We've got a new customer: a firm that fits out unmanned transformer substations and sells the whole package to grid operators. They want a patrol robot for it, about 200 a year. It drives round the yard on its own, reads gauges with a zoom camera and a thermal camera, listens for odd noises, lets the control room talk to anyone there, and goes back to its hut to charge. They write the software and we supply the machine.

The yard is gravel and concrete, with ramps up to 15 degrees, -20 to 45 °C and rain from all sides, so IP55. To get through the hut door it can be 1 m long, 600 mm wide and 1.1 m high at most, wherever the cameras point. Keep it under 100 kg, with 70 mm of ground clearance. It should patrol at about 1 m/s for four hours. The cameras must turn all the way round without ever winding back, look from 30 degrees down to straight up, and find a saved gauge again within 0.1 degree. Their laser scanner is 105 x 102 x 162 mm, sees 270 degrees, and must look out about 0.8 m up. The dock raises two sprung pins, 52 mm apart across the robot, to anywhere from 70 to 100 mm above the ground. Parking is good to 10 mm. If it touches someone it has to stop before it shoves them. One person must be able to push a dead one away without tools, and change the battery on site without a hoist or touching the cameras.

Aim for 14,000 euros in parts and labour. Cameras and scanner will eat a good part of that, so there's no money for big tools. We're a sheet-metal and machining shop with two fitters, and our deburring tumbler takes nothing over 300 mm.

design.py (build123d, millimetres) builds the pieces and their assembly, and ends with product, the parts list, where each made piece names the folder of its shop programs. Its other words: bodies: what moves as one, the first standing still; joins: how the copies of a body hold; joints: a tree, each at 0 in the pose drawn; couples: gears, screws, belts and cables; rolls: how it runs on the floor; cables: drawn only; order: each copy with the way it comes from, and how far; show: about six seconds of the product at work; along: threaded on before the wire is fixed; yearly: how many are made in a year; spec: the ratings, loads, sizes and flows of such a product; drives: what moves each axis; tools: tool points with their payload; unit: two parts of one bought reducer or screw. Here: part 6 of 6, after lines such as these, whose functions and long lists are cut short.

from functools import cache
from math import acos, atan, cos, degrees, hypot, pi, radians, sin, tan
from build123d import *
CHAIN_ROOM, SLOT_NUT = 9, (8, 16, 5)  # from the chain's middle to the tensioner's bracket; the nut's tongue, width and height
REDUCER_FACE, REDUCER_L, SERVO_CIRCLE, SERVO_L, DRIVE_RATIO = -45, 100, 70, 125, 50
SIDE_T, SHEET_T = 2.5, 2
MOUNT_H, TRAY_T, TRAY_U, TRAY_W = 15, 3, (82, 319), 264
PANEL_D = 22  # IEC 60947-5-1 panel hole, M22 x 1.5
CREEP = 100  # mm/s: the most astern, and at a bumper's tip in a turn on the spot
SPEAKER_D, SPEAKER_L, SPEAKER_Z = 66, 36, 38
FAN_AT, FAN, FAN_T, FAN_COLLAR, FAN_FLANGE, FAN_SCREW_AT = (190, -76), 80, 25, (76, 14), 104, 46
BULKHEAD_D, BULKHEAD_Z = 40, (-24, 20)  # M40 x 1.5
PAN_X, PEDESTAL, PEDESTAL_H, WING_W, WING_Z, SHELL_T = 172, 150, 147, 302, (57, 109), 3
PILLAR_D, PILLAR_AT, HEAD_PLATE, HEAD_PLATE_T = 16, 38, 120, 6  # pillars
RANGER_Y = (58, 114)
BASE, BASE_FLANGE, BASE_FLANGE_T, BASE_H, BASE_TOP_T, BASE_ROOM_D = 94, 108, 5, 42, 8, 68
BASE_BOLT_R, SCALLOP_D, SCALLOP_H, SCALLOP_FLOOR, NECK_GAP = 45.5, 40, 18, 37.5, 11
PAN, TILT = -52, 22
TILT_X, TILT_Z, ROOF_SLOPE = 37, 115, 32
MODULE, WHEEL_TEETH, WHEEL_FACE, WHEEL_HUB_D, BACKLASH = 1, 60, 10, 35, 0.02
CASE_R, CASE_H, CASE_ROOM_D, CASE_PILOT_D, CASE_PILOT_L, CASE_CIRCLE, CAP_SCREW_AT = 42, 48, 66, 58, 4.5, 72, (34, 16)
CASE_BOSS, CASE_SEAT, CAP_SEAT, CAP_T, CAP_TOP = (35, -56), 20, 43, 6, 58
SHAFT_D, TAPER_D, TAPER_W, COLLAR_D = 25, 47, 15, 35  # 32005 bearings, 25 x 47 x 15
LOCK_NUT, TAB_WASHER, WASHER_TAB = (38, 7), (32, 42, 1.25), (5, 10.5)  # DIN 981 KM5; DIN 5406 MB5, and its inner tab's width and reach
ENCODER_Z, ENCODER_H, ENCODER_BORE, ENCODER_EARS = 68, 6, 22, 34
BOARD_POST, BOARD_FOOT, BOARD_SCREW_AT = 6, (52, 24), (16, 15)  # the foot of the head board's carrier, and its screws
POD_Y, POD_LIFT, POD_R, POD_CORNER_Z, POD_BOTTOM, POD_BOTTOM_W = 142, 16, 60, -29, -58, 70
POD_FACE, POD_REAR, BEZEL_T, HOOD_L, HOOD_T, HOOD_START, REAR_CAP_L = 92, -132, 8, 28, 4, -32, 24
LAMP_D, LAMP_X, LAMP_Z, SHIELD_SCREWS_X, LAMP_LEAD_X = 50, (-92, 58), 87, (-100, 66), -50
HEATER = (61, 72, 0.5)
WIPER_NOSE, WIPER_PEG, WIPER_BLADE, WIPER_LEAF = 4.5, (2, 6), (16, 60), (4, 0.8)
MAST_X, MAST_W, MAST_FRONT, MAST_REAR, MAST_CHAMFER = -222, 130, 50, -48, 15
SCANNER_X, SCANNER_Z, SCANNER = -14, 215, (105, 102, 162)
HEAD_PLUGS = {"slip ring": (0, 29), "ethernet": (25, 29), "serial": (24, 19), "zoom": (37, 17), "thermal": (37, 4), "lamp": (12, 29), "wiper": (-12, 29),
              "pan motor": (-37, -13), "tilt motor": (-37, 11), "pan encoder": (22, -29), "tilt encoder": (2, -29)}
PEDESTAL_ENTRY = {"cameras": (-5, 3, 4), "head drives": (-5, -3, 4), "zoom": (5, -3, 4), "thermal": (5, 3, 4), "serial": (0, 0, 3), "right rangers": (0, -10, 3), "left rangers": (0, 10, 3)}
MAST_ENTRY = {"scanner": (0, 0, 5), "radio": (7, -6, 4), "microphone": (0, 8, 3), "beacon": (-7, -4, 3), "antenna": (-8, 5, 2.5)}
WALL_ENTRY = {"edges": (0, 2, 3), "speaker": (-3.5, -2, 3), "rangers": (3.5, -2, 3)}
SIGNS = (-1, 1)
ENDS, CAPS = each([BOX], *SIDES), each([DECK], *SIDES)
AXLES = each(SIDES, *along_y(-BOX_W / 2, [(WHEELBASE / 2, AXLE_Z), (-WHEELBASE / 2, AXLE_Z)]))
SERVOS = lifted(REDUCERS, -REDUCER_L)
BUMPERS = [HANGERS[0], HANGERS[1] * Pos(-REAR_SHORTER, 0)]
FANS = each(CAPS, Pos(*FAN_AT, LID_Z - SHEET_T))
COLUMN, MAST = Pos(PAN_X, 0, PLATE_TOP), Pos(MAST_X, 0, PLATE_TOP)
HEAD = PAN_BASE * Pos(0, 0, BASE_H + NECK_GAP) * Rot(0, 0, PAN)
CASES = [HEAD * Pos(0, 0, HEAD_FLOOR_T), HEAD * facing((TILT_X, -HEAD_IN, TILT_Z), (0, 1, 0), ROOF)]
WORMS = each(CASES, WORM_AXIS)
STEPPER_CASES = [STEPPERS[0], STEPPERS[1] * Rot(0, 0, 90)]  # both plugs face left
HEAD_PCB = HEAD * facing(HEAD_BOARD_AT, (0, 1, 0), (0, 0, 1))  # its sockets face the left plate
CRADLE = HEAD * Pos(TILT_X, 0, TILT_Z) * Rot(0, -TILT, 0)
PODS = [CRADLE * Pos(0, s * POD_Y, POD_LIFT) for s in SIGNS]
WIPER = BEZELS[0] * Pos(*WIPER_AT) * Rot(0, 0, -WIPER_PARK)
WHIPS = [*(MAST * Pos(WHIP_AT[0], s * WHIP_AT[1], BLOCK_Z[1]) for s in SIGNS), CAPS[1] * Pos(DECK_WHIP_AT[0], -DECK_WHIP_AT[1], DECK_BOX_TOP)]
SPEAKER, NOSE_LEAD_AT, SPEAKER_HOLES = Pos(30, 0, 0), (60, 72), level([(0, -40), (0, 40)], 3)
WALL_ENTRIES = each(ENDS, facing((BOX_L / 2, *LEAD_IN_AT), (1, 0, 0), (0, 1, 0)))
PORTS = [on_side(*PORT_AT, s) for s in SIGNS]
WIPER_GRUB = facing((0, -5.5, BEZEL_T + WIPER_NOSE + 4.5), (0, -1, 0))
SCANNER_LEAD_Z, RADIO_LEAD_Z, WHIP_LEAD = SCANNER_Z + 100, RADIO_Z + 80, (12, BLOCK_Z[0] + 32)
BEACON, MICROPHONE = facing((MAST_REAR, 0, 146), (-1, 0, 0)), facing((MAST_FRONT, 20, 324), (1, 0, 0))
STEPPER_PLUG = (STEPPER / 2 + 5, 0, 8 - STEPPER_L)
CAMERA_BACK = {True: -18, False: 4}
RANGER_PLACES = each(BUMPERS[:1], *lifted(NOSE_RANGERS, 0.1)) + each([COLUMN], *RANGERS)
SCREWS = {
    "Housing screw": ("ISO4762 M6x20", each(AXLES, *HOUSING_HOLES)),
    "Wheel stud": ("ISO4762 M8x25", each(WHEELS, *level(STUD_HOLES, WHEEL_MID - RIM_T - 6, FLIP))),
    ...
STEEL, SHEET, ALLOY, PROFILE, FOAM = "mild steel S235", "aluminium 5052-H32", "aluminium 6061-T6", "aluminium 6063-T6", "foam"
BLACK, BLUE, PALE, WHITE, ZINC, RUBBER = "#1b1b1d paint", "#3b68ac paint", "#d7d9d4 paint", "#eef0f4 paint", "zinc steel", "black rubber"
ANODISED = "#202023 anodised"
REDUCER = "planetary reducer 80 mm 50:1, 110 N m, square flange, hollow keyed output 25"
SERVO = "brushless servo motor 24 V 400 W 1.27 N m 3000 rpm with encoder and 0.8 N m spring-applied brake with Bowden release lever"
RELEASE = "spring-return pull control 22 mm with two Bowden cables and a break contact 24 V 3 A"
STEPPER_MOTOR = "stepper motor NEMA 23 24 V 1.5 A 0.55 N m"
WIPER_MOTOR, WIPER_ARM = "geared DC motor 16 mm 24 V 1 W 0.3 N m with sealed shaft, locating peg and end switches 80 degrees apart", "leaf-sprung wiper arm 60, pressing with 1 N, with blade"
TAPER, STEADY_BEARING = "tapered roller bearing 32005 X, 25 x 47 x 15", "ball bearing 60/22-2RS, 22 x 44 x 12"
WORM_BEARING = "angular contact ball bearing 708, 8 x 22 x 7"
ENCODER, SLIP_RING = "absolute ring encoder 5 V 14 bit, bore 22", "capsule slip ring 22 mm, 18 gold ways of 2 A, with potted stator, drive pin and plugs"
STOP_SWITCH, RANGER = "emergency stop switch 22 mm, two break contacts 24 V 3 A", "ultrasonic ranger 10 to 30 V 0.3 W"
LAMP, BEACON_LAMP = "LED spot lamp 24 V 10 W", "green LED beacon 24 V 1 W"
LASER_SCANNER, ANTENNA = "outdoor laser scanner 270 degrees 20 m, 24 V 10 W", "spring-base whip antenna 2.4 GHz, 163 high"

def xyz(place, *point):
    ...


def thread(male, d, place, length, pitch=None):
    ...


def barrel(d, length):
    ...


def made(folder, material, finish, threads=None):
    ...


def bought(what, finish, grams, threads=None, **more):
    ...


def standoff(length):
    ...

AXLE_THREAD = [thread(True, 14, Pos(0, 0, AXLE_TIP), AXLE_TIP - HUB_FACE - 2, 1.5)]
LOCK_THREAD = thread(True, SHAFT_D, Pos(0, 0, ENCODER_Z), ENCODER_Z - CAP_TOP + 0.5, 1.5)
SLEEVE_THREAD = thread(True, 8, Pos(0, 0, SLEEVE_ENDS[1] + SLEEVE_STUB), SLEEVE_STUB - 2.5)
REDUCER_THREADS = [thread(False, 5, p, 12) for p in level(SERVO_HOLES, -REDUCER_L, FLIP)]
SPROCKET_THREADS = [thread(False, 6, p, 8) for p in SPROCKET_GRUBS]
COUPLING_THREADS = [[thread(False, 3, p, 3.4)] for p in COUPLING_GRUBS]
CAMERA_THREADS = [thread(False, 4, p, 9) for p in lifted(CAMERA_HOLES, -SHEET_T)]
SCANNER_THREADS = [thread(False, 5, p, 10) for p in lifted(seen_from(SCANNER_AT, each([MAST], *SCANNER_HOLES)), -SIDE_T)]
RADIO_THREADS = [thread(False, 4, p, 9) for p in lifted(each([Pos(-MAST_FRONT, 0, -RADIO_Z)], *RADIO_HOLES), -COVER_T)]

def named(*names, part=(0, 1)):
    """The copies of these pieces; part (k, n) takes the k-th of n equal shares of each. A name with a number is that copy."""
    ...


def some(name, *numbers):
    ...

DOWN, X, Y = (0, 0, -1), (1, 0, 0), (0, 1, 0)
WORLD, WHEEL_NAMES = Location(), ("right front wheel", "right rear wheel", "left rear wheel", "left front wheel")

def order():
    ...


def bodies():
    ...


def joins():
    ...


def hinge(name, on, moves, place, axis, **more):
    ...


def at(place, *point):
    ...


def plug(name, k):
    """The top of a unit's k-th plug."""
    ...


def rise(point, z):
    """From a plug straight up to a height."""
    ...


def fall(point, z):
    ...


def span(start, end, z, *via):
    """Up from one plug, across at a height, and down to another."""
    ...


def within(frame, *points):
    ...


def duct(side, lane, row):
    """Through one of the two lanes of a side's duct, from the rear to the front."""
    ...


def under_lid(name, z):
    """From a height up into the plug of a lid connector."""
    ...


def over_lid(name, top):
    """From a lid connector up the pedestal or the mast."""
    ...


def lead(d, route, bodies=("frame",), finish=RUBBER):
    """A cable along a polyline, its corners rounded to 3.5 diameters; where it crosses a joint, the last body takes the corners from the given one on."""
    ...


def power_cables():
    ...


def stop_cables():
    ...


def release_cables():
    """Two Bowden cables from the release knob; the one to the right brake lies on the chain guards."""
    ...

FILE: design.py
def signal_cables():
    computer, controller, switch = (lambda k, name=name: plug(name, k) for name in ("Computer", "Motion controller", "Ethernet switch"))
    grey, behind_ranger = "#70757c rubber", lambda k, dx=0: within(RANGER_PLACES[k], (dx, 0, -38), (dx, 0, -22))
    rearward = lambda lane, row: duct(1, lane, row)[::-1]

    def to_nose(name):
        (x, y), (dx, dy, _) = NOSE_LEAD_AT, WALL_ENTRY[name]
        return [*within(WALL_ENTRIES[0], (dx, dy, -24), (dx, dy, 22)), *within(BUMPERS[0], (x, y + dx, -26), (x, y + dx, 16))]

    routes = [
        (4, span(computer(6), switch(1), 338)),
        (3, span(computer(4), controller(6), 336)),
        (3, span(controller(11), plug("Inertial unit", 0), 316)),
        (3, [*rise(controller(7), 312), *fall(at(FANS[0], FAN / 2 - 7, FAN / 2 - 7, -3 - FAN_T), 360)]),
        (3, [*rise(plug("Power board", "monitor"), 294), (-156, 118, 298), *duct(1, 0, 1), (104, 108, 318), *fall(controller(1), 320)]),
        (3, [*rise(controller(2), 316), (108, 120, 312), *rearward(1, 0), (-218, 130, 290), (-266, 52, 296), *fall(plug("Left driver", "bus"), 312)]),
        (3, [*rise(controller(5), 316), (136, 118, 312), (100, 138, 254), (86, 80, 226), (84, 42, 204), *fall(plug("Right driver", "bus"), 140)]),
        (4, [*rise(switch(2), 308), *under_lid("zoom", 368)]),
        (4, [*rise(switch(3), 306), *under_lid("thermal", 368)]),
        (3, [*rise(computer(3), 330), *under_lid("serial", 376)]),
        *((PEDESTAL_ENTRY[name][2], over_lid(name, PEDESTAL_H + HEAD_PLATE_T)) for name in ("zoom", "thermal", "serial")),
        (3, [*rise(computer(5), 346), *fall(Vector(262, 16, 200), 274), *to_nose("speaker"), *within(BUMPERS[0] * SPEAKER, (0, 52, SPEAKER_Z), (0, 31, SPEAKER_Z))]),
        (3, [*rise(controller(10), 324), *fall(Vector(262, 30, 200), 266), *to_nose("rangers"), *behind_ranger(1, -4)]),
        (3, [*behind_ranger(1, 4)[::-1], *within(BUMPERS[0], (92, 60, 12), (92, -60, 12)), *behind_ranger(0)]),
        (3, [*rise(controller(9), 324), (188, -4, 368), *under_lid("right rangers", 374)]),
        (3, [*rise(controller(8), 312), *under_lid("left rangers", 376)]),
        *((3, [*over_lid(name, 50), at(COLUMN, 0, RANGER_Y[0] * SIGNS[k], sum(WING_Z) / 2), behind_ranger(3 + k)[1]]) for k, name in enumerate(("right rangers", "left rangers"))),
        *((3, [*behind_ranger(3 + k, -6 * s)[::-1], *behind_ranger(2 + 3 * k)]) for k, s in enumerate(SIGNS)),
        (5, [*rise(switch(4), 314), (232, 106, 324), *rearward(1, 3), (-174, 86, 334), *under_lid("scanner", 370)]),
        (4, [*rise(switch(5), 312), (232, 100, 304), *rearward(1, 2), (-168, 92, 326), (-184, 32, 354), *under_lid("radio", 372)]),
        (3, [*rise(computer(2), 336), (110, 84, 324), *rearward(1, 4), (-154, 108, 338), *under_lid("microphone", 374)]),
        (3, [*rise(controller(4), 316), (98, 134, 314), *rearward(0, 3), (-156, 100, 322), (-194, 26, 344), *under_lid("beacon", 374)]),
        (2.5, [*rise(computer(1), 334), (100, 100, 330), *rearward(0, 4), (-184, 54, 352), *under_lid("antenna", 374)]),
        (5, [*over_lid("scanner", SCANNER_LEAD_Z), at(MAST, SCANNER_X, 0, SCANNER_LEAD_Z)]),
        (4, [*over_lid("radio", RADIO_LEAD_Z + 9), at(MAST, MAST_FRONT, MAST_ENTRY["radio"][1], RADIO_LEAD_Z + 9)]),
        (3, [*over_lid("microphone", 250), *within(MAST * MICROPHONE, (0, 0, -30), (0, 0, -14))]),
        (3, [*over_lid("beacon", 100), *within(MAST * BEACON, (0, 0, -62), (0, 0, -24))]),
        (2.5, [*over_lid("antenna", -36), *within(CAPS[1] * PORTS[0], (0, 0, -20), (0, 0, 12)), *within(WHIPS[2], (0, 0, -28), (0, 0, -12))]),
        *((2.5, [*within(MAST, (MAST_FRONT, 8 * s, RADIO_LEAD_Z - 8), (36, 8 * s, RADIO_LEAD_Z - 8), (WHIP_LEAD[0], 40 * s, WHIP_LEAD[1]), (WHIP_LEAD[0], 72 * s, WHIP_LEAD[1])),
                 *within(WHIPS[k], (0, 0, -34), (0, 0, -12))]) for k, s in enumerate(SIGNS)),
    ]
    return [lead(d, route, finish=grey) for d, route in routes]


def head_cables():
    board = lambda name, out: within(HEAD_PCB * Pos(*HEAD_PLUGS[name]), (0, 0, 1.6), (0, 0, out))
    motor = lambda k: within(STEPPER_CASES[k] * Pos(*STEPPER_PLUG), (14, 0, 0), (0, 0, 0))
    encoder = lambda k: within(CASES[k] * Pos(0, 26, ENCODER_Z + ENCODER_H / 2), (0, 18, 0), (0, 0, 0))
    up_tube = lambda x, y, z: within(HEAD, (x, y, 31 - BASE_H - NECK_GAP), (x, y, z))
    via = lambda *points: within(HEAD, *points)
    # Each pod lead lies in a loop behind the shaft, for the whole of the tilt.
    to_pod = lambda s, y, x, z: [*via((-24 - 3 * z, y, TILT_Z + 22 + z)), *within(CRADLE, (-30, y, z), (x, y, z), (x, s * 113, z))]
    to_camera = lambda k, s, z: within(PODS[k], (-104, s * 29, z), (-104, 0, 0), (CAMERA_BACK[not k], 0, 0))
    to_heater = lambda back: [(back, 0, 8), (back - 14, 0, 8), (back - 14, 0, 33), (POD_FACE - BEZEL_T - SHEET_T - HEATER[2], 0, 33)]
    head, pods = ("head",), ("head", "pods", 3)
    return [
        lead(3.5, [*up_tube(-2, -1, 96), *via((-18, 26, 92), (-16, 58, 66)), *board("slip ring", 25)[::-1]], head),
        lead(3.5, [*up_tube(2, -1, 102), *via((-14, 26, 102), (-16, 58, 96)), *board("ethernet", 34)[::-1]], head),
        lead(2, [*up_tube(0, 2.5, 94), *via((-24, 22, 106), (-24, 50, 104)), *board("serial", 17)[::-1]], head),
        lead(4, [*board("pan motor", 23), *via((-109, 58, 30), (-109, 22, 35)), *motor(0)], head),
        lead(4, [*board("tilt motor", 29), *via((-109, 64, 50), (-109, 18, 62)), *motor(1)], head),
        lead(3, [*board("pan encoder", 22), *via((-30, 64, 76)), *encoder(0)], head),
        lead(3, [*board("tilt encoder", 24), *via((-24, 58, 56), (20, 54, 58), (52, 26, 66)), *encoder(1)], head),
        lead(3, [*board("zoom", 22), *to_pod(-1, 26, 0, 2.5), *to_camera(0, 1, -13)], pods),
        lead(2.5, [*board("lamp", 27), *to_pod(-1, 21, -2, -1.5), *within(PODS[0], (LAMP_LEAD_X - 8, 38, -16), (LAMP_LEAD_X, 22, 22), (LAMP_LEAD_X, 0, 40), (LAMP_LEAD_X, 0, POD_R))], pods),
        lead(2.5, [*board("wiper", 31), *to_pod(-1, 31, 2, -1.5), *within(PODS[0], (-70, 29, -34), (-70, -40, -34)), *within(WIPER, (0, 0, -80), (0, 0, -46))], pods),
        lead(3, [*board("thermal", 24), *to_pod(1, 37, 0, 0), *to_camera(1, -1, -16)], pods),
        *(lead(2, within(PODS[k], *to_heater(CAMERA_BACK[not k])), ("pods",)) for k in range(2)),
    ]


# Supply rails and leads
# - Battery, 25.6 V 50 Ah, 100 A peak: 16 mm2 from plus to the fuse block, and from minus to the return bar. The socket (2 x 2.5 mm2, 15 A) and the docking contacts reach
#   fused one-way ports of its management board, so the bare contacts are dead off the dock. All on the unregulated rails takes 20 to 30 V.
# - Drive rail, 25.6 V 40 A: 60 A fuse, contactor, and 6 mm2 to each servo driver and back to the return bar. The contactor charges the drivers' capacitors through its
#   resistor before it closes. A driver feeds motor and brake by one lead (3 x 2.5 mm2 and a pair: 20 A, 39 A for seconds) and reads the encoder by another; the motion
#   controller commands each over CAN. The left driver's earth terminal is bonded to a bare stud in the floor.
# - Service rail, 25.6 V 8 A: 15 A fuse, 2.5 mm2 to the power board (10 A, switched by the power button) and back to the return bar; then fused outlets to the converter,
#   the safety relay and the two head rails. From there on each lead has both poles in one sheath.
# - Logic rail, 24 V 4 A, isolated: converter to computer, motion controller and Ethernet switch. The switch feeds scanner and radio; the controller's 24 V outlets feed
#   the rangers, the inertial unit, the beacon and the fan.
# - Camera rail, 25.6 V 1.2 A behind 2 A: cameras, lamp, and the head board's logic, which reads both encoders at 5 V. Each lead into a pod has a resettable fuse of its own;
#   a window's heater branches off at its camera's plug.
# - Head drive rail, 25.6 V behind 3 A, through the safety relay's instant contacts: both steppers and the wiper.
#   The slip ring has two ways of 2 A for each of these rails, four for their return, two for RS-485 from the computer, and four for each camera's Ethernet.
# - Stop loop, 24 V: the mushroom switch and the release knob's contact are normally closed into the safety relay. At once it cuts the head's drives, tells the motion controller,
#   and opens both drivers' stop inputs, so that they brake at 2.5 m/s2. After 0.5 s it drops the contactor, and the brakes close with 40 N m a side. The reset button closes it
#   again only if the contactor's mirror contact has closed.
# - Edge loops, 24 V: the front and the rear edges are normally closed into an input each, and don't latch. A touch opens both drivers' forward and reverse inhibits, so that they
#   brake; the contactor stays in. While the controller, by itself or at the operator's word, holds the back-off input, the relay frees the way that leads off the pressed edge.
# - Speeds: 1.04 m/s ahead, and 0.3 down a ramp. The rangers slow the robot to CREEP before an edge can touch. Nothing looks astern below the scanner, so both drivers are set to CREEP in
#   reverse, and the controller keeps the bumpers' tips to it in a turn on the spot. From there the robot stops within 6 of an edge's 10 mm: 2 to switch, 2 in 20 ms, 2 to brake.
# - The release knob holds both brakes off by Bowden cables for as long as it is pulled, with no power at all, and opens the stop loop. Let go, it springs back, and the brakes close.
# Leads that run fore and aft lie in the ducts, above the chain guards. All that goes up to pedestal and mast unplugs at the lid, which lifts off with both on it.
def cables():
    return [*power_cables(), *stop_cables(), *release_cables(), *signal_cables(), *head_cables()]


product = {
    "name": "Substation patrol robot",
    "yearly": 200,
    "pieces": {
        "Floor": made("floor", STEEL, BLACK),
        "Right wall": made("right_wall", STEEL, BLACK),
        "Left wall": made("left_wall", STEEL, BLACK),
        "Front wall": made("front_wall", STEEL, BLACK),
        "Rear wall": made("rear_wall", STEEL, BLACK),
        "Top frame": made("top_frame", STEEL, BLACK),
        "Cross rail": made("cross_rail", STEEL, BLACK),
        "Ledge": made("ledge", STEEL, BLACK),
        "Battery tray": made("battery_tray", STEEL, BLACK),
        "Battery pad": made("battery_pad", FOAM, "black foam"),
        "Battery": bought("LiFePO4 battery 25.6 V 50 Ah with carrying handles, BMS protection, thermistor and fused one-way charging ports", "#2b3a55 plastic", 11000),
        "Battery strap": made("battery_strap", STEEL, BLACK),
        "Front tray": made("front_tray", SHEET, "aluminium"),
        "Rear tray": made("rear_tray", SHEET, "aluminium"),
        "Rubber mount": bought("rubber bobbin mount 15 x 15, M5 male and female", RUBBER, 10, [thread(True, 5, Location(), 6), thread(False, 5, Pos(0, 0, MOUNT_H), 7)]),
        "Lid gasket": made("lid_gasket", FOAM, "black foam"),
        "Lid spacer": bought("spacer washer 4.3 x 9 x 2", "stainless steel", 0.8),
        "Cable duct": bought("self-adhesive wiring duct 25 x 60, cut to 190", "grey plastic", 60),
        "Filter fan": bought("filter fan 80 mm IP55 24 V 3 W, 30 m3/h through its mats, with gasket and finger guard", "black plastic", 140),
        "Outlet filter": bought("outlet vent filter 80 mm IP55, with gasket", "black plastic", 50),
        "Rear box": made("rear_box", "PA12", BLACK),
        "Rear box insert": {"bought": "INSERT M4x6"},
        "Rear box seal": bought("bonded sealing washer M4", RUBBER, 0.2, material="rubber NBR"),
        "Vent seal": bought("sealing washer M12", RUBBER, 0.2, material="rubber NBR"),
        "Vent": bought("membrane pressure vent M12 x 1.5, IP67", "black plastic", 5, [barrel(12, 10)]),
        "Contact block": made("contact_block", "acetal (POM)", "black plastic"),
        "Charging contact": made("charging_contact", "copper", "nickel"),
        "Front grommet": bought("split sealing grommet 20 for three leads", RUBBER, 3, material="rubber"),
        "Rear grommet": bought("split sealing grommet 20 for one lead", RUBBER, 3, material="rubber"),
        "Lid connector": bought("sealed bulkhead connector M40, 36 ways for power and data, with its plug", "black plastic", 60, [barrel(BULKHEAD_D, 12)]),
        "Connector nut": bought("panel nut M40 x 1.5", "black plastic", 5, [thread(False, BULKHEAD_D, Pos(0, 0, 5), 5, 1.5)]),
        "Floor grommet": bought("rubber grommet 12 / 4", RUBBER, 1, material="rubber"),
        "Earth stud": {"bought": "STUD M5x12"},
        "Earth lug": bought("ring terminal M5 for 2.5 mm2", "nickel", 2),
        "Earth nut": {"bought": "ISO7040 M5"},
        "Clinch nut M3": {"bought": "CLINCH M3"},
        "Clinch nut M4": {"bought": "CLINCH M4"},
        "Clinch nut M5": {"bought": "CLINCH M5"},
        "Clinch nut M6": {"bought": "CLINCH M6"},
        "Servo driver": bought("servo driver 24 V 20 A, 60 A peak, with brake output, CAN, a speed limit for each direction, and safe stop 1, forward inhibit and reverse inhibit inputs", "dark grey paint", 280),
        "Driver stud": {"bought": "STUD M4x12"},
        "Driver nut": {"bought": "ISO10511 M4"},
        "Computer": bought("fanless computer 15 to 36 V 25 W", "grey paint", 1100),
        "Motion controller": bought("motion controller 24 V 3 W with CAN, ranger inputs, a safety contact, a back-off output and fused 24 V 1 A outlets for sensors, beacon and fan", "dark grey paint", 220),
        "Ethernet switch": bought("Ethernet switch 24 V 3 W with power over Ethernet", "#30405a paint", 140),
        "Inertial unit": bought("inertial unit 9 to 36 V 0.5 W", "#d9701e paint", 50),
        "Main fuse": bought("fuse block with a 60 A and a 15 A fuse, 58 V", "black plastic", 70),
        "Return bar": bought("covered bus bar 100 A, four terminals", "black plastic", 70),
        "Contactor": bought("DC contactor 100 A, coil 24 V 4 W, with precharge stage and mirror contact", "black plastic", 240),
        "Converter": bought("isolated DC converter 24 V to 24 V 100 W", "aluminium", 180),
        "Safety relay": bought("configurable safety relay 24 V 2 W with stop, two edge, back-off, reset and feedback inputs, two direction outputs, instant contacts of 6 A and contacts delayed by 0.5 s", "#e3c21c plastic", 180),
        "Power board": made("power_board", "FR4", "green"),
        "Power board post": standoff(6),
        "Stop button": bought(STOP_SWITCH, "black plastic", 45, [barrel(PANEL_D, 14)]),
        "Stop mushroom": bought(STOP_SWITCH, "#e0222c plastic", 12),
        "Power button": bought("latching push button switch 22 mm 24 V 3 A", "stainless steel", 30, [barrel(PANEL_D, 14)]),
        "Reset button": bought("momentary push button switch 22 mm 24 V 3 A", "stainless steel", 30, [barrel(PANEL_D, 14)]),
        "Release control": bought(RELEASE, "black plastic", 130, [barrel(PANEL_D, 14)]),
        "Release knob": bought(RELEASE, "black plastic", 10),
        "Charging socket": bought("charging socket 29.2 V 15 A with cap", "black plastic", 35, [barrel(PANEL_D, 14)]),
        "Panel nut": bought("panel nut M22 x 1.5", "black plastic", 2, [thread(False, PANEL_D, Pos(0, 0, 4), 4, 1.5)]),
        "Small panel nut": bought("panel nut M12 x 1.5", "nickel", 3, [thread(False, 12, Pos(0, 0, 4), 4, 1.5)]),
        "Axle housing": made("axle_housing", ALLOY, ANODISED),
        "Axle bearing outer": {"bought": "BEARING 6205"},
        "Axle bearing inner": {"bought": "BEARING 6205"},
        "Axle seal": bought("lip seal 35 x 52 x 7", RUBBER, 14, material="rubber NBR"),
        "Driven axle": made("driven_axle", "steel C45", ZINC, AXLE_THREAD),
        "Chained axle": made("chained_axle", "steel C45", ZINC, AXLE_THREAD),
        "Axle spacer": made("axle_spacer", "free-cutting steel 11SMnPb30", "blackened steel"),

        "Sprocket key": bought("parallel key DIN 6885 B 8 x 7 x 20", "steel", 9),
        "Hub key": bought("parallel key DIN 6885 B 8 x 7 x 16", "steel", 7),
        "Reducer key": bought("parallel key DIN 6885 A 8 x 7 x 40", "steel", 17),
        "Sprocket": bought("sprocket 06B-1, 21 teeth, bore 25 with keyway and two M6 holes", "blackened steel", 250, SPROCKET_THREADS),
        "Circlip": bought("retaining clip DIN 471 25 x 1.2", "blackened steel", 2),
        "Chain": bought("roller chain 06B-1, 98 links", "blackened steel", 380),
        "Tensioner bracket": made("tensioner_bracket", STEEL, ZINC),
        "Tensioner shoe": made("tensioner_shoe", "acetal (POM)", "white plastic"),
        "Tensioner sleeve": bought("steel spacer sleeve 6.2 x 14 x 16", ZINC, 15),
        "Tensioner washer": bought("large washer ISO 7093 M6", ZINC, 2.8),
        "Tensioner nut": bought("slot nut M6 with 8 mm tongue", ZINC, 10, [thread(False, 6, Pos(0, 0, SLOT_NUT[2]), SLOT_NUT[2] + 2)]),
        "Tensioner bolt": {"bought": "ISO4017 M6x25"},
        "Tensioner stud": {"bought": "STUD M5x12"},
        "Tensioner foot nut": {"bought": "ISO7040 M5"},
        "Chain guard": made("chain_guard", SHEET, "aluminium"),
        "Guard stud": {"bought": "STUD M4x12"},
        "Guard nut": {"bought": "ISO10511 M4"},
        "Reducer bell": made("reducer_bell", ALLOY, "aluminium"),
        "Reducer case": bought(REDUCER, "aluminium", 1750, REDUCER_THREADS),
        "Reducer output": bought(REDUCER, "steel", 300),
        "Reducer input": bought(REDUCER, "steel", 150),
        "Servo case": bought(SERVO, "black paint", 1500),
        "Servo shaft": bought(SERVO, "steel", 110),
        "Hub": made("hub", "steel C45", "#b39c66 passivated zinc"),
        "Inner rim": made("inner_rim", "steel DC01", WHITE),
        "Outer rim": made("outer_rim", "steel DC01", WHITE),
        "Tyre": bought("ribbed tyre 13 x 3.50-6 with tube, run at 1 bar", RUBBER, 1400, material="rubber"),
        "Tube valve": bought("bent tyre valve TR87 on a rubber base", "brass", 10, material="rubber"),
        "Wheel washer": {"bought": "ISO7089 M8"},
        "Wheel nut": {"bought": "ISO7040 M8"},
        "Axle washer": bought("hardened thick washer 15 x 32 x 5", ZINC, 24),
        "Castle nut": bought("castle nut DIN 935 M14 x 1.5", ZINC, 24, [thread(False, 14, Pos(0, 0, 16), 16, 1.5)]),
        "Split pin": bought("split pin ISO 1234 3.2 x 25", ZINC, 1),
        "Front carrier": made("front_carrier", SHEET, BLACK),
        "Rear carrier": made("rear_carrier", SHEET, BLACK),
        "Middle edge": bought("safety edge switch 122 long, normally closed, 24 V", RUBBER, 35, material="rubber"),
        "Wing edge": bought("corner safety edge switch 112 long, normally closed, 24 V", RUBBER, 35, material="rubber"),
        "Nose": made("nose", "ABS", "#26262b paint"),
        "Nose block": made("nose_block", "ABS", "black plastic"),
        "Speaker": bought("weatherproof loudspeaker 8 ohm 5 W, on its foot", "black plastic", 120),
        "Ranger": bought(RANGER, "#33506b plastic", 15, [barrel(PANEL_D, 14)]),
        "Ranger face": bought(RANGER, "white plastic", 3),
        "Lid": made("lid", SHEET, BLACK),
        "Coaming": made("coaming", SHEET, BLACK),
        "Bridge": made("bridge", SHEET, BLACK),
        "Bridge web": made("bridge_web", SHEET, BLACK),
        "Deck cap": made("deck_cap", SHEET, BLUE),
        "Centre deck": made("centre_deck", SHEET, BLUE),
        "Hatch": made("hatch", SHEET, BLUE),
        "Hatch rib": made("hatch_rib", PROFILE, "aluminium"),
        "Hatch seal": made("hatch_seal", FOAM, "black foam"),
        "Hatch plug": bought("sealing blanking plug 22, IP67", RUBBER, 5, material="rubber"),
        "Knob": bought("lobed knob 36 with M6 x 12 stud", "black plastic", 20, [thread(True, 6, Location(), 12)]),
        "Handle": bought("bow handle, 88 between screws", "chrome", 55),
        "Blanking plug": bought("blanking plug 16", RUBBER, 1, material="rubber"),
        "Port grommet": bought("rubber grommet 16 / 2.5", RUBBER, 1, material="rubber"),
        "Pedestal plate": made("pedestal_plate", ALLOY, PALE),
        "Mast plate": made("mast_plate", ALLOY, PALE),
        "Deck box": made("deck_box", "PA12", BLACK),
        "Box top": made("box_top", SHEET, BLACK),
        "Box top insert": {"bought": "INSERT M4x6"},
        "Pillar": made("pillar", ALLOY, "aluminium"),
        "Pedestal front": made("pedestal_front", "ABS", PALE),
        "Pedestal rear": made("pedestal_rear", "ABS", PALE),
        "Pedestal insert": {"bought": "INSERT M4x6"},
        "Head plate": made("head_plate", ALLOY, PALE),
        "Pan base": made("pan_base", ALLOY, PALE),
        "Base seal": {"bought": "ORING 72x2"},
        "Base cover": made("base_cover", SHEET, PALE),
        "Base nut": {"bought": "ISO7040 M6"},
        "Slip ring body": bought(SLIP_RING, "black plastic", 25),
        "Slip ring rotor": bought(SLIP_RING, "brass", 8),
        "Gear case": made("gear_case", ALLOY, "aluminium"),
        "Gear cap": made("gear_cap", ALLOY, "aluminium"),
        "Bearing cup": bought(TAPER, "steel", 40),
        "Bearing cone": bought(TAPER, "steel", 75),
        "Case seal": bought("lip seal 35 x 47 x 6", RUBBER, 8, material="rubber NBR"),
        "Pan shaft": made("pan_shaft", "steel C45", "nickel", [LOCK_THREAD]),
        "Tilt shaft": made("tilt_shaft", "steel C45", "nickel", [LOCK_THREAD]),
        "Wheel key": bought("parallel key DIN 6885 A 6 x 6 x 16", "steel", 4),
        "Worm wheel": bought("throated bronze worm wheel, module 1, 60 teeth, 20 N m, bore 25 with keyway", "bronze", 245, material="phosphor bronze"),
        "Wheel shim": bought("shim ring DIN 988 25 x 35 x 0.3", "steel", 1.1),
        "Cone spacer": made("cone_spacer", "free-cutting steel 11SMnPb30", "steel"),
        "Tab washer": bought("tab washer DIN 5406 MB5, 25 x 42 x 1.25", "steel", 6),
        "Lock nut": bought("slotted round nut DIN 981 KM5, M25 x 1.5", "steel", 25, [thread(False, SHAFT_D, Pos(0, 0, LOCK_NUT[1]), LOCK_NUT[1], 1.5)]),
        "Worm": bought("hardened and ground steel worm, module 1, one start, pitch diameter 16, bore 8", "steel", 32),
        "Worm shaft": made("worm_shaft", "steel C45", "steel"),
        "Worm pin": bought("slotted spring pin ISO 8752 2.5 x 12", "blackened steel", 0.3),
        "Worm sleeve": made("worm_sleeve", ALLOY, "aluminium", [SLEEVE_THREAD]),
        "Sleeve nut": {"bought": "ISO4035 M8"},
        "Worm bearing outer": bought(WORM_BEARING, "steel", 8),
        "Worm bearing inner": bought(WORM_BEARING, "steel", 4),
        "Worm shim": bought("shim ring DIN 988 16 x 22 x 0.3", "steel", 0.4),
        "Worm coupling": bought("Oldham coupling hub 15 with its disc, 1.6 N m, bore 8", "steel", 7, COUPLING_THREADS[0]),
        "Motor coupling": bought("Oldham coupling hub 15, 1.6 N m, bore 6.35", "steel", 8, COUPLING_THREADS[1]),
        "Motor mount": made("motor_mount", ALLOY, "aluminium"),
        "Stepper case": bought(STEPPER_MOTOR, "black paint", 460),
        "Stepper shaft": bought(STEPPER_MOTOR, "steel", 14),
        "Encoder post": standoff(ENCODER_Z - CASE_H - CAP_T),
        "Encoder body": bought(ENCODER, "black plastic", 15),
        "Encoder ring": bought(ENCODER, "steel", 12),
        "Head shell": made("head_shell", PROFILE, PALE),
        "Head gasket": made("head_gasket", "silicone", "grey rubber"),
        "Gasket stop": bought("shim ring 4.2 x 6 x 0.8", "stainless steel", 0.1),
        "Right plate": made("right_plate", ALLOY, PALE),
        "Left plate": made("left_plate", ALLOY, PALE),
        "Neck ring": made("neck_ring", ALLOY, "aluminium"),
        "Service cover": made("service_cover", SHEET, PALE),
        "Service gasket": made("service_gasket", FOAM, "black foam"),
        "Service spacer": bought("spacer washer 4.3 x 9 x 2", "stainless steel", 0.8),
        "Desiccant": bought("self-adhesive silica gel bag 10 g", "white plastic", 11),
        "Drive tube": made("drive_tube", "stainless steel 304", "stainless steel"),
        "Tube bridge": made("tube_bridge", SHEET, "aluminium"),
        "Steady housing": made("steady_housing", ALLOY, "aluminium"),
        "Steady bearing outer": bought(STEADY_BEARING, "steel", 50),
        "Steady bearing inner": bought(STEADY_BEARING, "steel", 25),
        "Steady circlip": bought("retaining clip DIN 472 44 x 1.75", "blackened steel", 6),
        "Steady seal": bought("lip seal 22 x 35 x 7", RUBBER, 7, material="rubber NBR"),
        "Board carrier": made("board_carrier", SHEET, "aluminium"),
        "Head board": made("head_board", "FR4", "green"),
        "Head board post": standoff(BOARD_POST),
        "Pod key": bought("parallel key DIN 6885 A 5 x 5 x 10", "steel", 2),
        "Hub seal": {"bought": "ORING 16.6x2"},
        "Pod hub": made("pod_hub", ALLOY, ANODISED),
        "Pod clamp": made("pod_clamp", "aluminium 7075-T6", "aluminium"),
        "Right pod shell": made("right_pod_shell", PROFILE, PALE),
        "Left pod shell": made("left_pod_shell", PROFILE, PALE),
        "Pod gasket": made("pod_gasket", "silicone", "grey rubber"),
        "Right shield": made("right_shield", SHEET, PALE),
        "Left shield": made("left_shield", SHEET, PALE),
        "Right bezel": made("right_bezel", ALLOY, PALE),
        "Left bezel": made("left_bezel", ALLOY, PALE),
        "Rear cap": made("rear_cap", ALLOY, PALE),
        "Window seal": {"bought": "ORING 67.6x2"},
        "Window": bought("stepped glass window 68, coated", "#41608f glass", 78, material="glass"),
        "Window pad": made("window_pad", FOAM, "black foam"),
        "Thermal ring": made("thermal_ring", ALLOY, ANODISED),
        "Thermal window": bought("germanium window 46 x 3", "#5572a8 paint", 27, material="glass"),
        "Camera bracket": made("camera_bracket", SHEET, ANODISED),
        "Window heater": bought("self-adhesive PTC heating foil 24 V 4 W, self-limiting at 50 C, with thermostat and thermal fuse", "#c98a2b plastic", 3),
        "Zoom camera": bought("30x zoom camera block 24 V 6 W", "dark grey paint", 300, CAMERA_THREADS),
        "Thermal camera": bought("thermal camera core 24 V 3 W with 25 mm lens", "dark grey paint", 280, CAMERA_THREADS),
        "Wiper motor": bought(WIPER_MOTOR, "steel", 40, [thread(True, 8, Pos(0, 0, BEZEL_T + WIPER_NOSE), BEZEL_T, 0.75)]),
        "Wiper seal": bought("bonded sealing washer M8", RUBBER, 0.5, material="rubber NBR"),
        "Wiper nut": bought("panel nut M8 x 0.75", "stainless steel", 1.5, [thread(False, 8, Pos(0, 0, 3), 3, 0.75)]),
        "Wiper shaft": bought(WIPER_MOTOR, "steel", 3),
        "Wiper arm": bought(WIPER_ARM, "stainless steel", 6, [thread(False, 3, WIPER_GRUB * Pos(0, 0, -0.5), 3)]),
        "Wiper blade": bought(WIPER_ARM, RUBBER, 2, material="rubber"),
        "Lamp bush": bought("rubber cable bush 7 / 2.5", RUBBER, 0.2, material="rubber"),
        "Lamp": bought(LAMP, "#e4e6e6 paint", 320),
        "Lamp lens": bought(LAMP, "#55637a glass", 12, material="glass"),
        "Mast foot": made("mast_foot", STEEL, BLACK),
        "Mast spine": made("mast_spine", STEEL, BLACK),
        "Mast lug": made("mast_lug", STEEL, BLACK),
        "Mast front": made("mast_front", SHEET, BLACK),
        "Mast rear": made("mast_rear", SHEET, BLACK),
        "Mast top": made("mast_top", SHEET, BLACK),
        "Mast step": made("mast_step", SHEET, BLACK),
        "Scanner yoke": made("scanner_yoke", SHEET, PALE),
        "Mast grommet": bought("split rubber grommet 24 / 5", RUBBER, 4, material="rubber"),
        "Scanner": bought(LASER_SCANNER, "#d3d0c4 paint", 950, SCANNER_THREADS),
        "Scanner hood": bought(LASER_SCANNER, "#17171b plastic", 150),
        "Radio": bought("outdoor wireless bridge 24 V 6 W", BLACK, 450, RADIO_THREADS),
        "Microphone": bought("weatherproof electret microphone, 3 V plug-in power", "stainless steel", 12, [barrel(12, 14)]),
        "Beacon": bought(BEACON_LAMP, "black plastic", 25, [barrel(PANEL_D, 14)]),
        "Beacon lens": bought(BEACON_LAMP, "#35d078 plastic", 8),
        "Antenna grommet": bought("rubber grommet 7 / 2.5", RUBBER, 0.4, material="rubber"),
        "Right antenna block": made("right_antenna_block", "PA12", BLACK),
        "Left antenna block": made("left_antenna_block", "PA12", BLACK),
        "Antenna base": bought(ANTENNA, "white plastic", 15, [barrel(12, 12)]),
        "Antenna boot": bought(ANTENNA, RUBBER, 3),
        "Antenna whip": bought(ANTENNA, "stainless steel", 15),
        **{name: {"bought": standard, "finish": "blackened steel" if name in ("Deck screw", "Deck box screw") else "stainless steel"} for name, (standard, _) in SCREWS.items()},
    },
    "bodies": bodies(),
    "joins": joins(),
    "joints": [
        *(hinge(name, "frame", name, Pos(axle.position), Y) for name, axle in zip(WHEEL_NAMES, AXLES)),
        *(hinge(f"{side} rotor", "frame", f"{side} rotor", Pos(servo.position), Y) for side, servo in zip(("right", "left"), SERVOS)),
        hinge("pan", "frame", "head", HEAD, (0, 0, 1)),
        hinge("tilt", "head", "pods", CRADLE, (0, -1, 0), range=[-30 - TILT, 90 - TILT]),  # 30 down to 90 up
        *(hinge(f"{axis} worm", "head", f"{axis} worm", worm, (0, 0, 1)) for axis, worm in zip(("pan", "tilt"), WORMS)),
        hinge("wiper", "pods", "wiper", WIPER, DOWN, range=[0, 80]),  # between its own end switches
    ],
    "couples": [
        *({"follows": f"{side} rotor", "drive": WHEEL_NAMES[2 * k], "ratio": DRIVE_RATIO, "between": named("Reducer input", "Reducer output", part=(k, 2)), "unit": True} for k, side in enumerate(("right", "left"))),
        *({"follows": WHEEL_NAMES[2 * k + 1], "drive": WHEEL_NAMES[2 * k], "between": some("Sprocket", 2 * k + 2, 2 * k + 1), "belt": f"Chain-{k + 1}"} for k in range(2)),
        *({"follows": f"{axis} worm", "drive": axis, "ratio": WHEEL_TEETH, "between": named("Worm", "Worm wheel", part=(k, 2))} for k, axis in enumerate(("pan", "tilt"))),
    ],
    "drives": [
        # Wheels: 1.27 N m x 50 x 0.9, and at peak what the reducer bears. Head: 0.33 N m at speed and 0.55 from rest, x 60 x 0.4 through a worm that locks itself.
        *({"joint": WHEEL_NAMES[2 * k], "by": named("Servo case", "Servo shaft", part=(k, 2)), "rated": 57, "peak": 110, "speed": 360, "brake": True} for k in range(2)),
        {"joint": "pan", "by": ["Stepper case-1", "Stepper shaft-1"], "rated": 8, "peak": 13, "speed": 60},
        {"joint": "tilt", "by": ["Stepper case-2", "Stepper shaft-2"], "rated": 8, "peak": 13, "speed": 30},
        {"joint": "wiper", "by": ["Wiper motor-1", "Wiper shaft-1"], "rated": 0.15, "peak": 0.3, "speed": 160},
    ],
    "rolls": {"along": [1, 0, 0], "wheels": [[name, tyre] for name, tyre in zip(WHEEL_NAMES, named("Tyre"))]},
    "tools": [{"on": "Zoom camera-1", "at": xyz(PODS[0], POD_FACE, 0, 0), "payload_kg": 0}],
    "cables": cables(),
    "order": order(),
    "show": [
        {"move": {"roll": 600}, "seconds": 1.5},
        {"move": {"pan": 110, "tilt": 40}, "seconds": 1.5},
        {"move": {"wiper": 80}, "seconds": 0.5},
        {"move": {"wiper": 0}, "seconds": 0.5},
        {"move": {"pan": -80, "tilt": -35}, "seconds": 2},
        {"move": {"roll": 600 - CREEP, "pan": 0, "tilt": 0}, "seconds": 1.5},
    ],
    "spec": {"grams": 75000, "size": [900, 520, None], "volts": 25.6, "ip": 55, "hot": {heater: 50 for heater in named("Window heater")}},
}
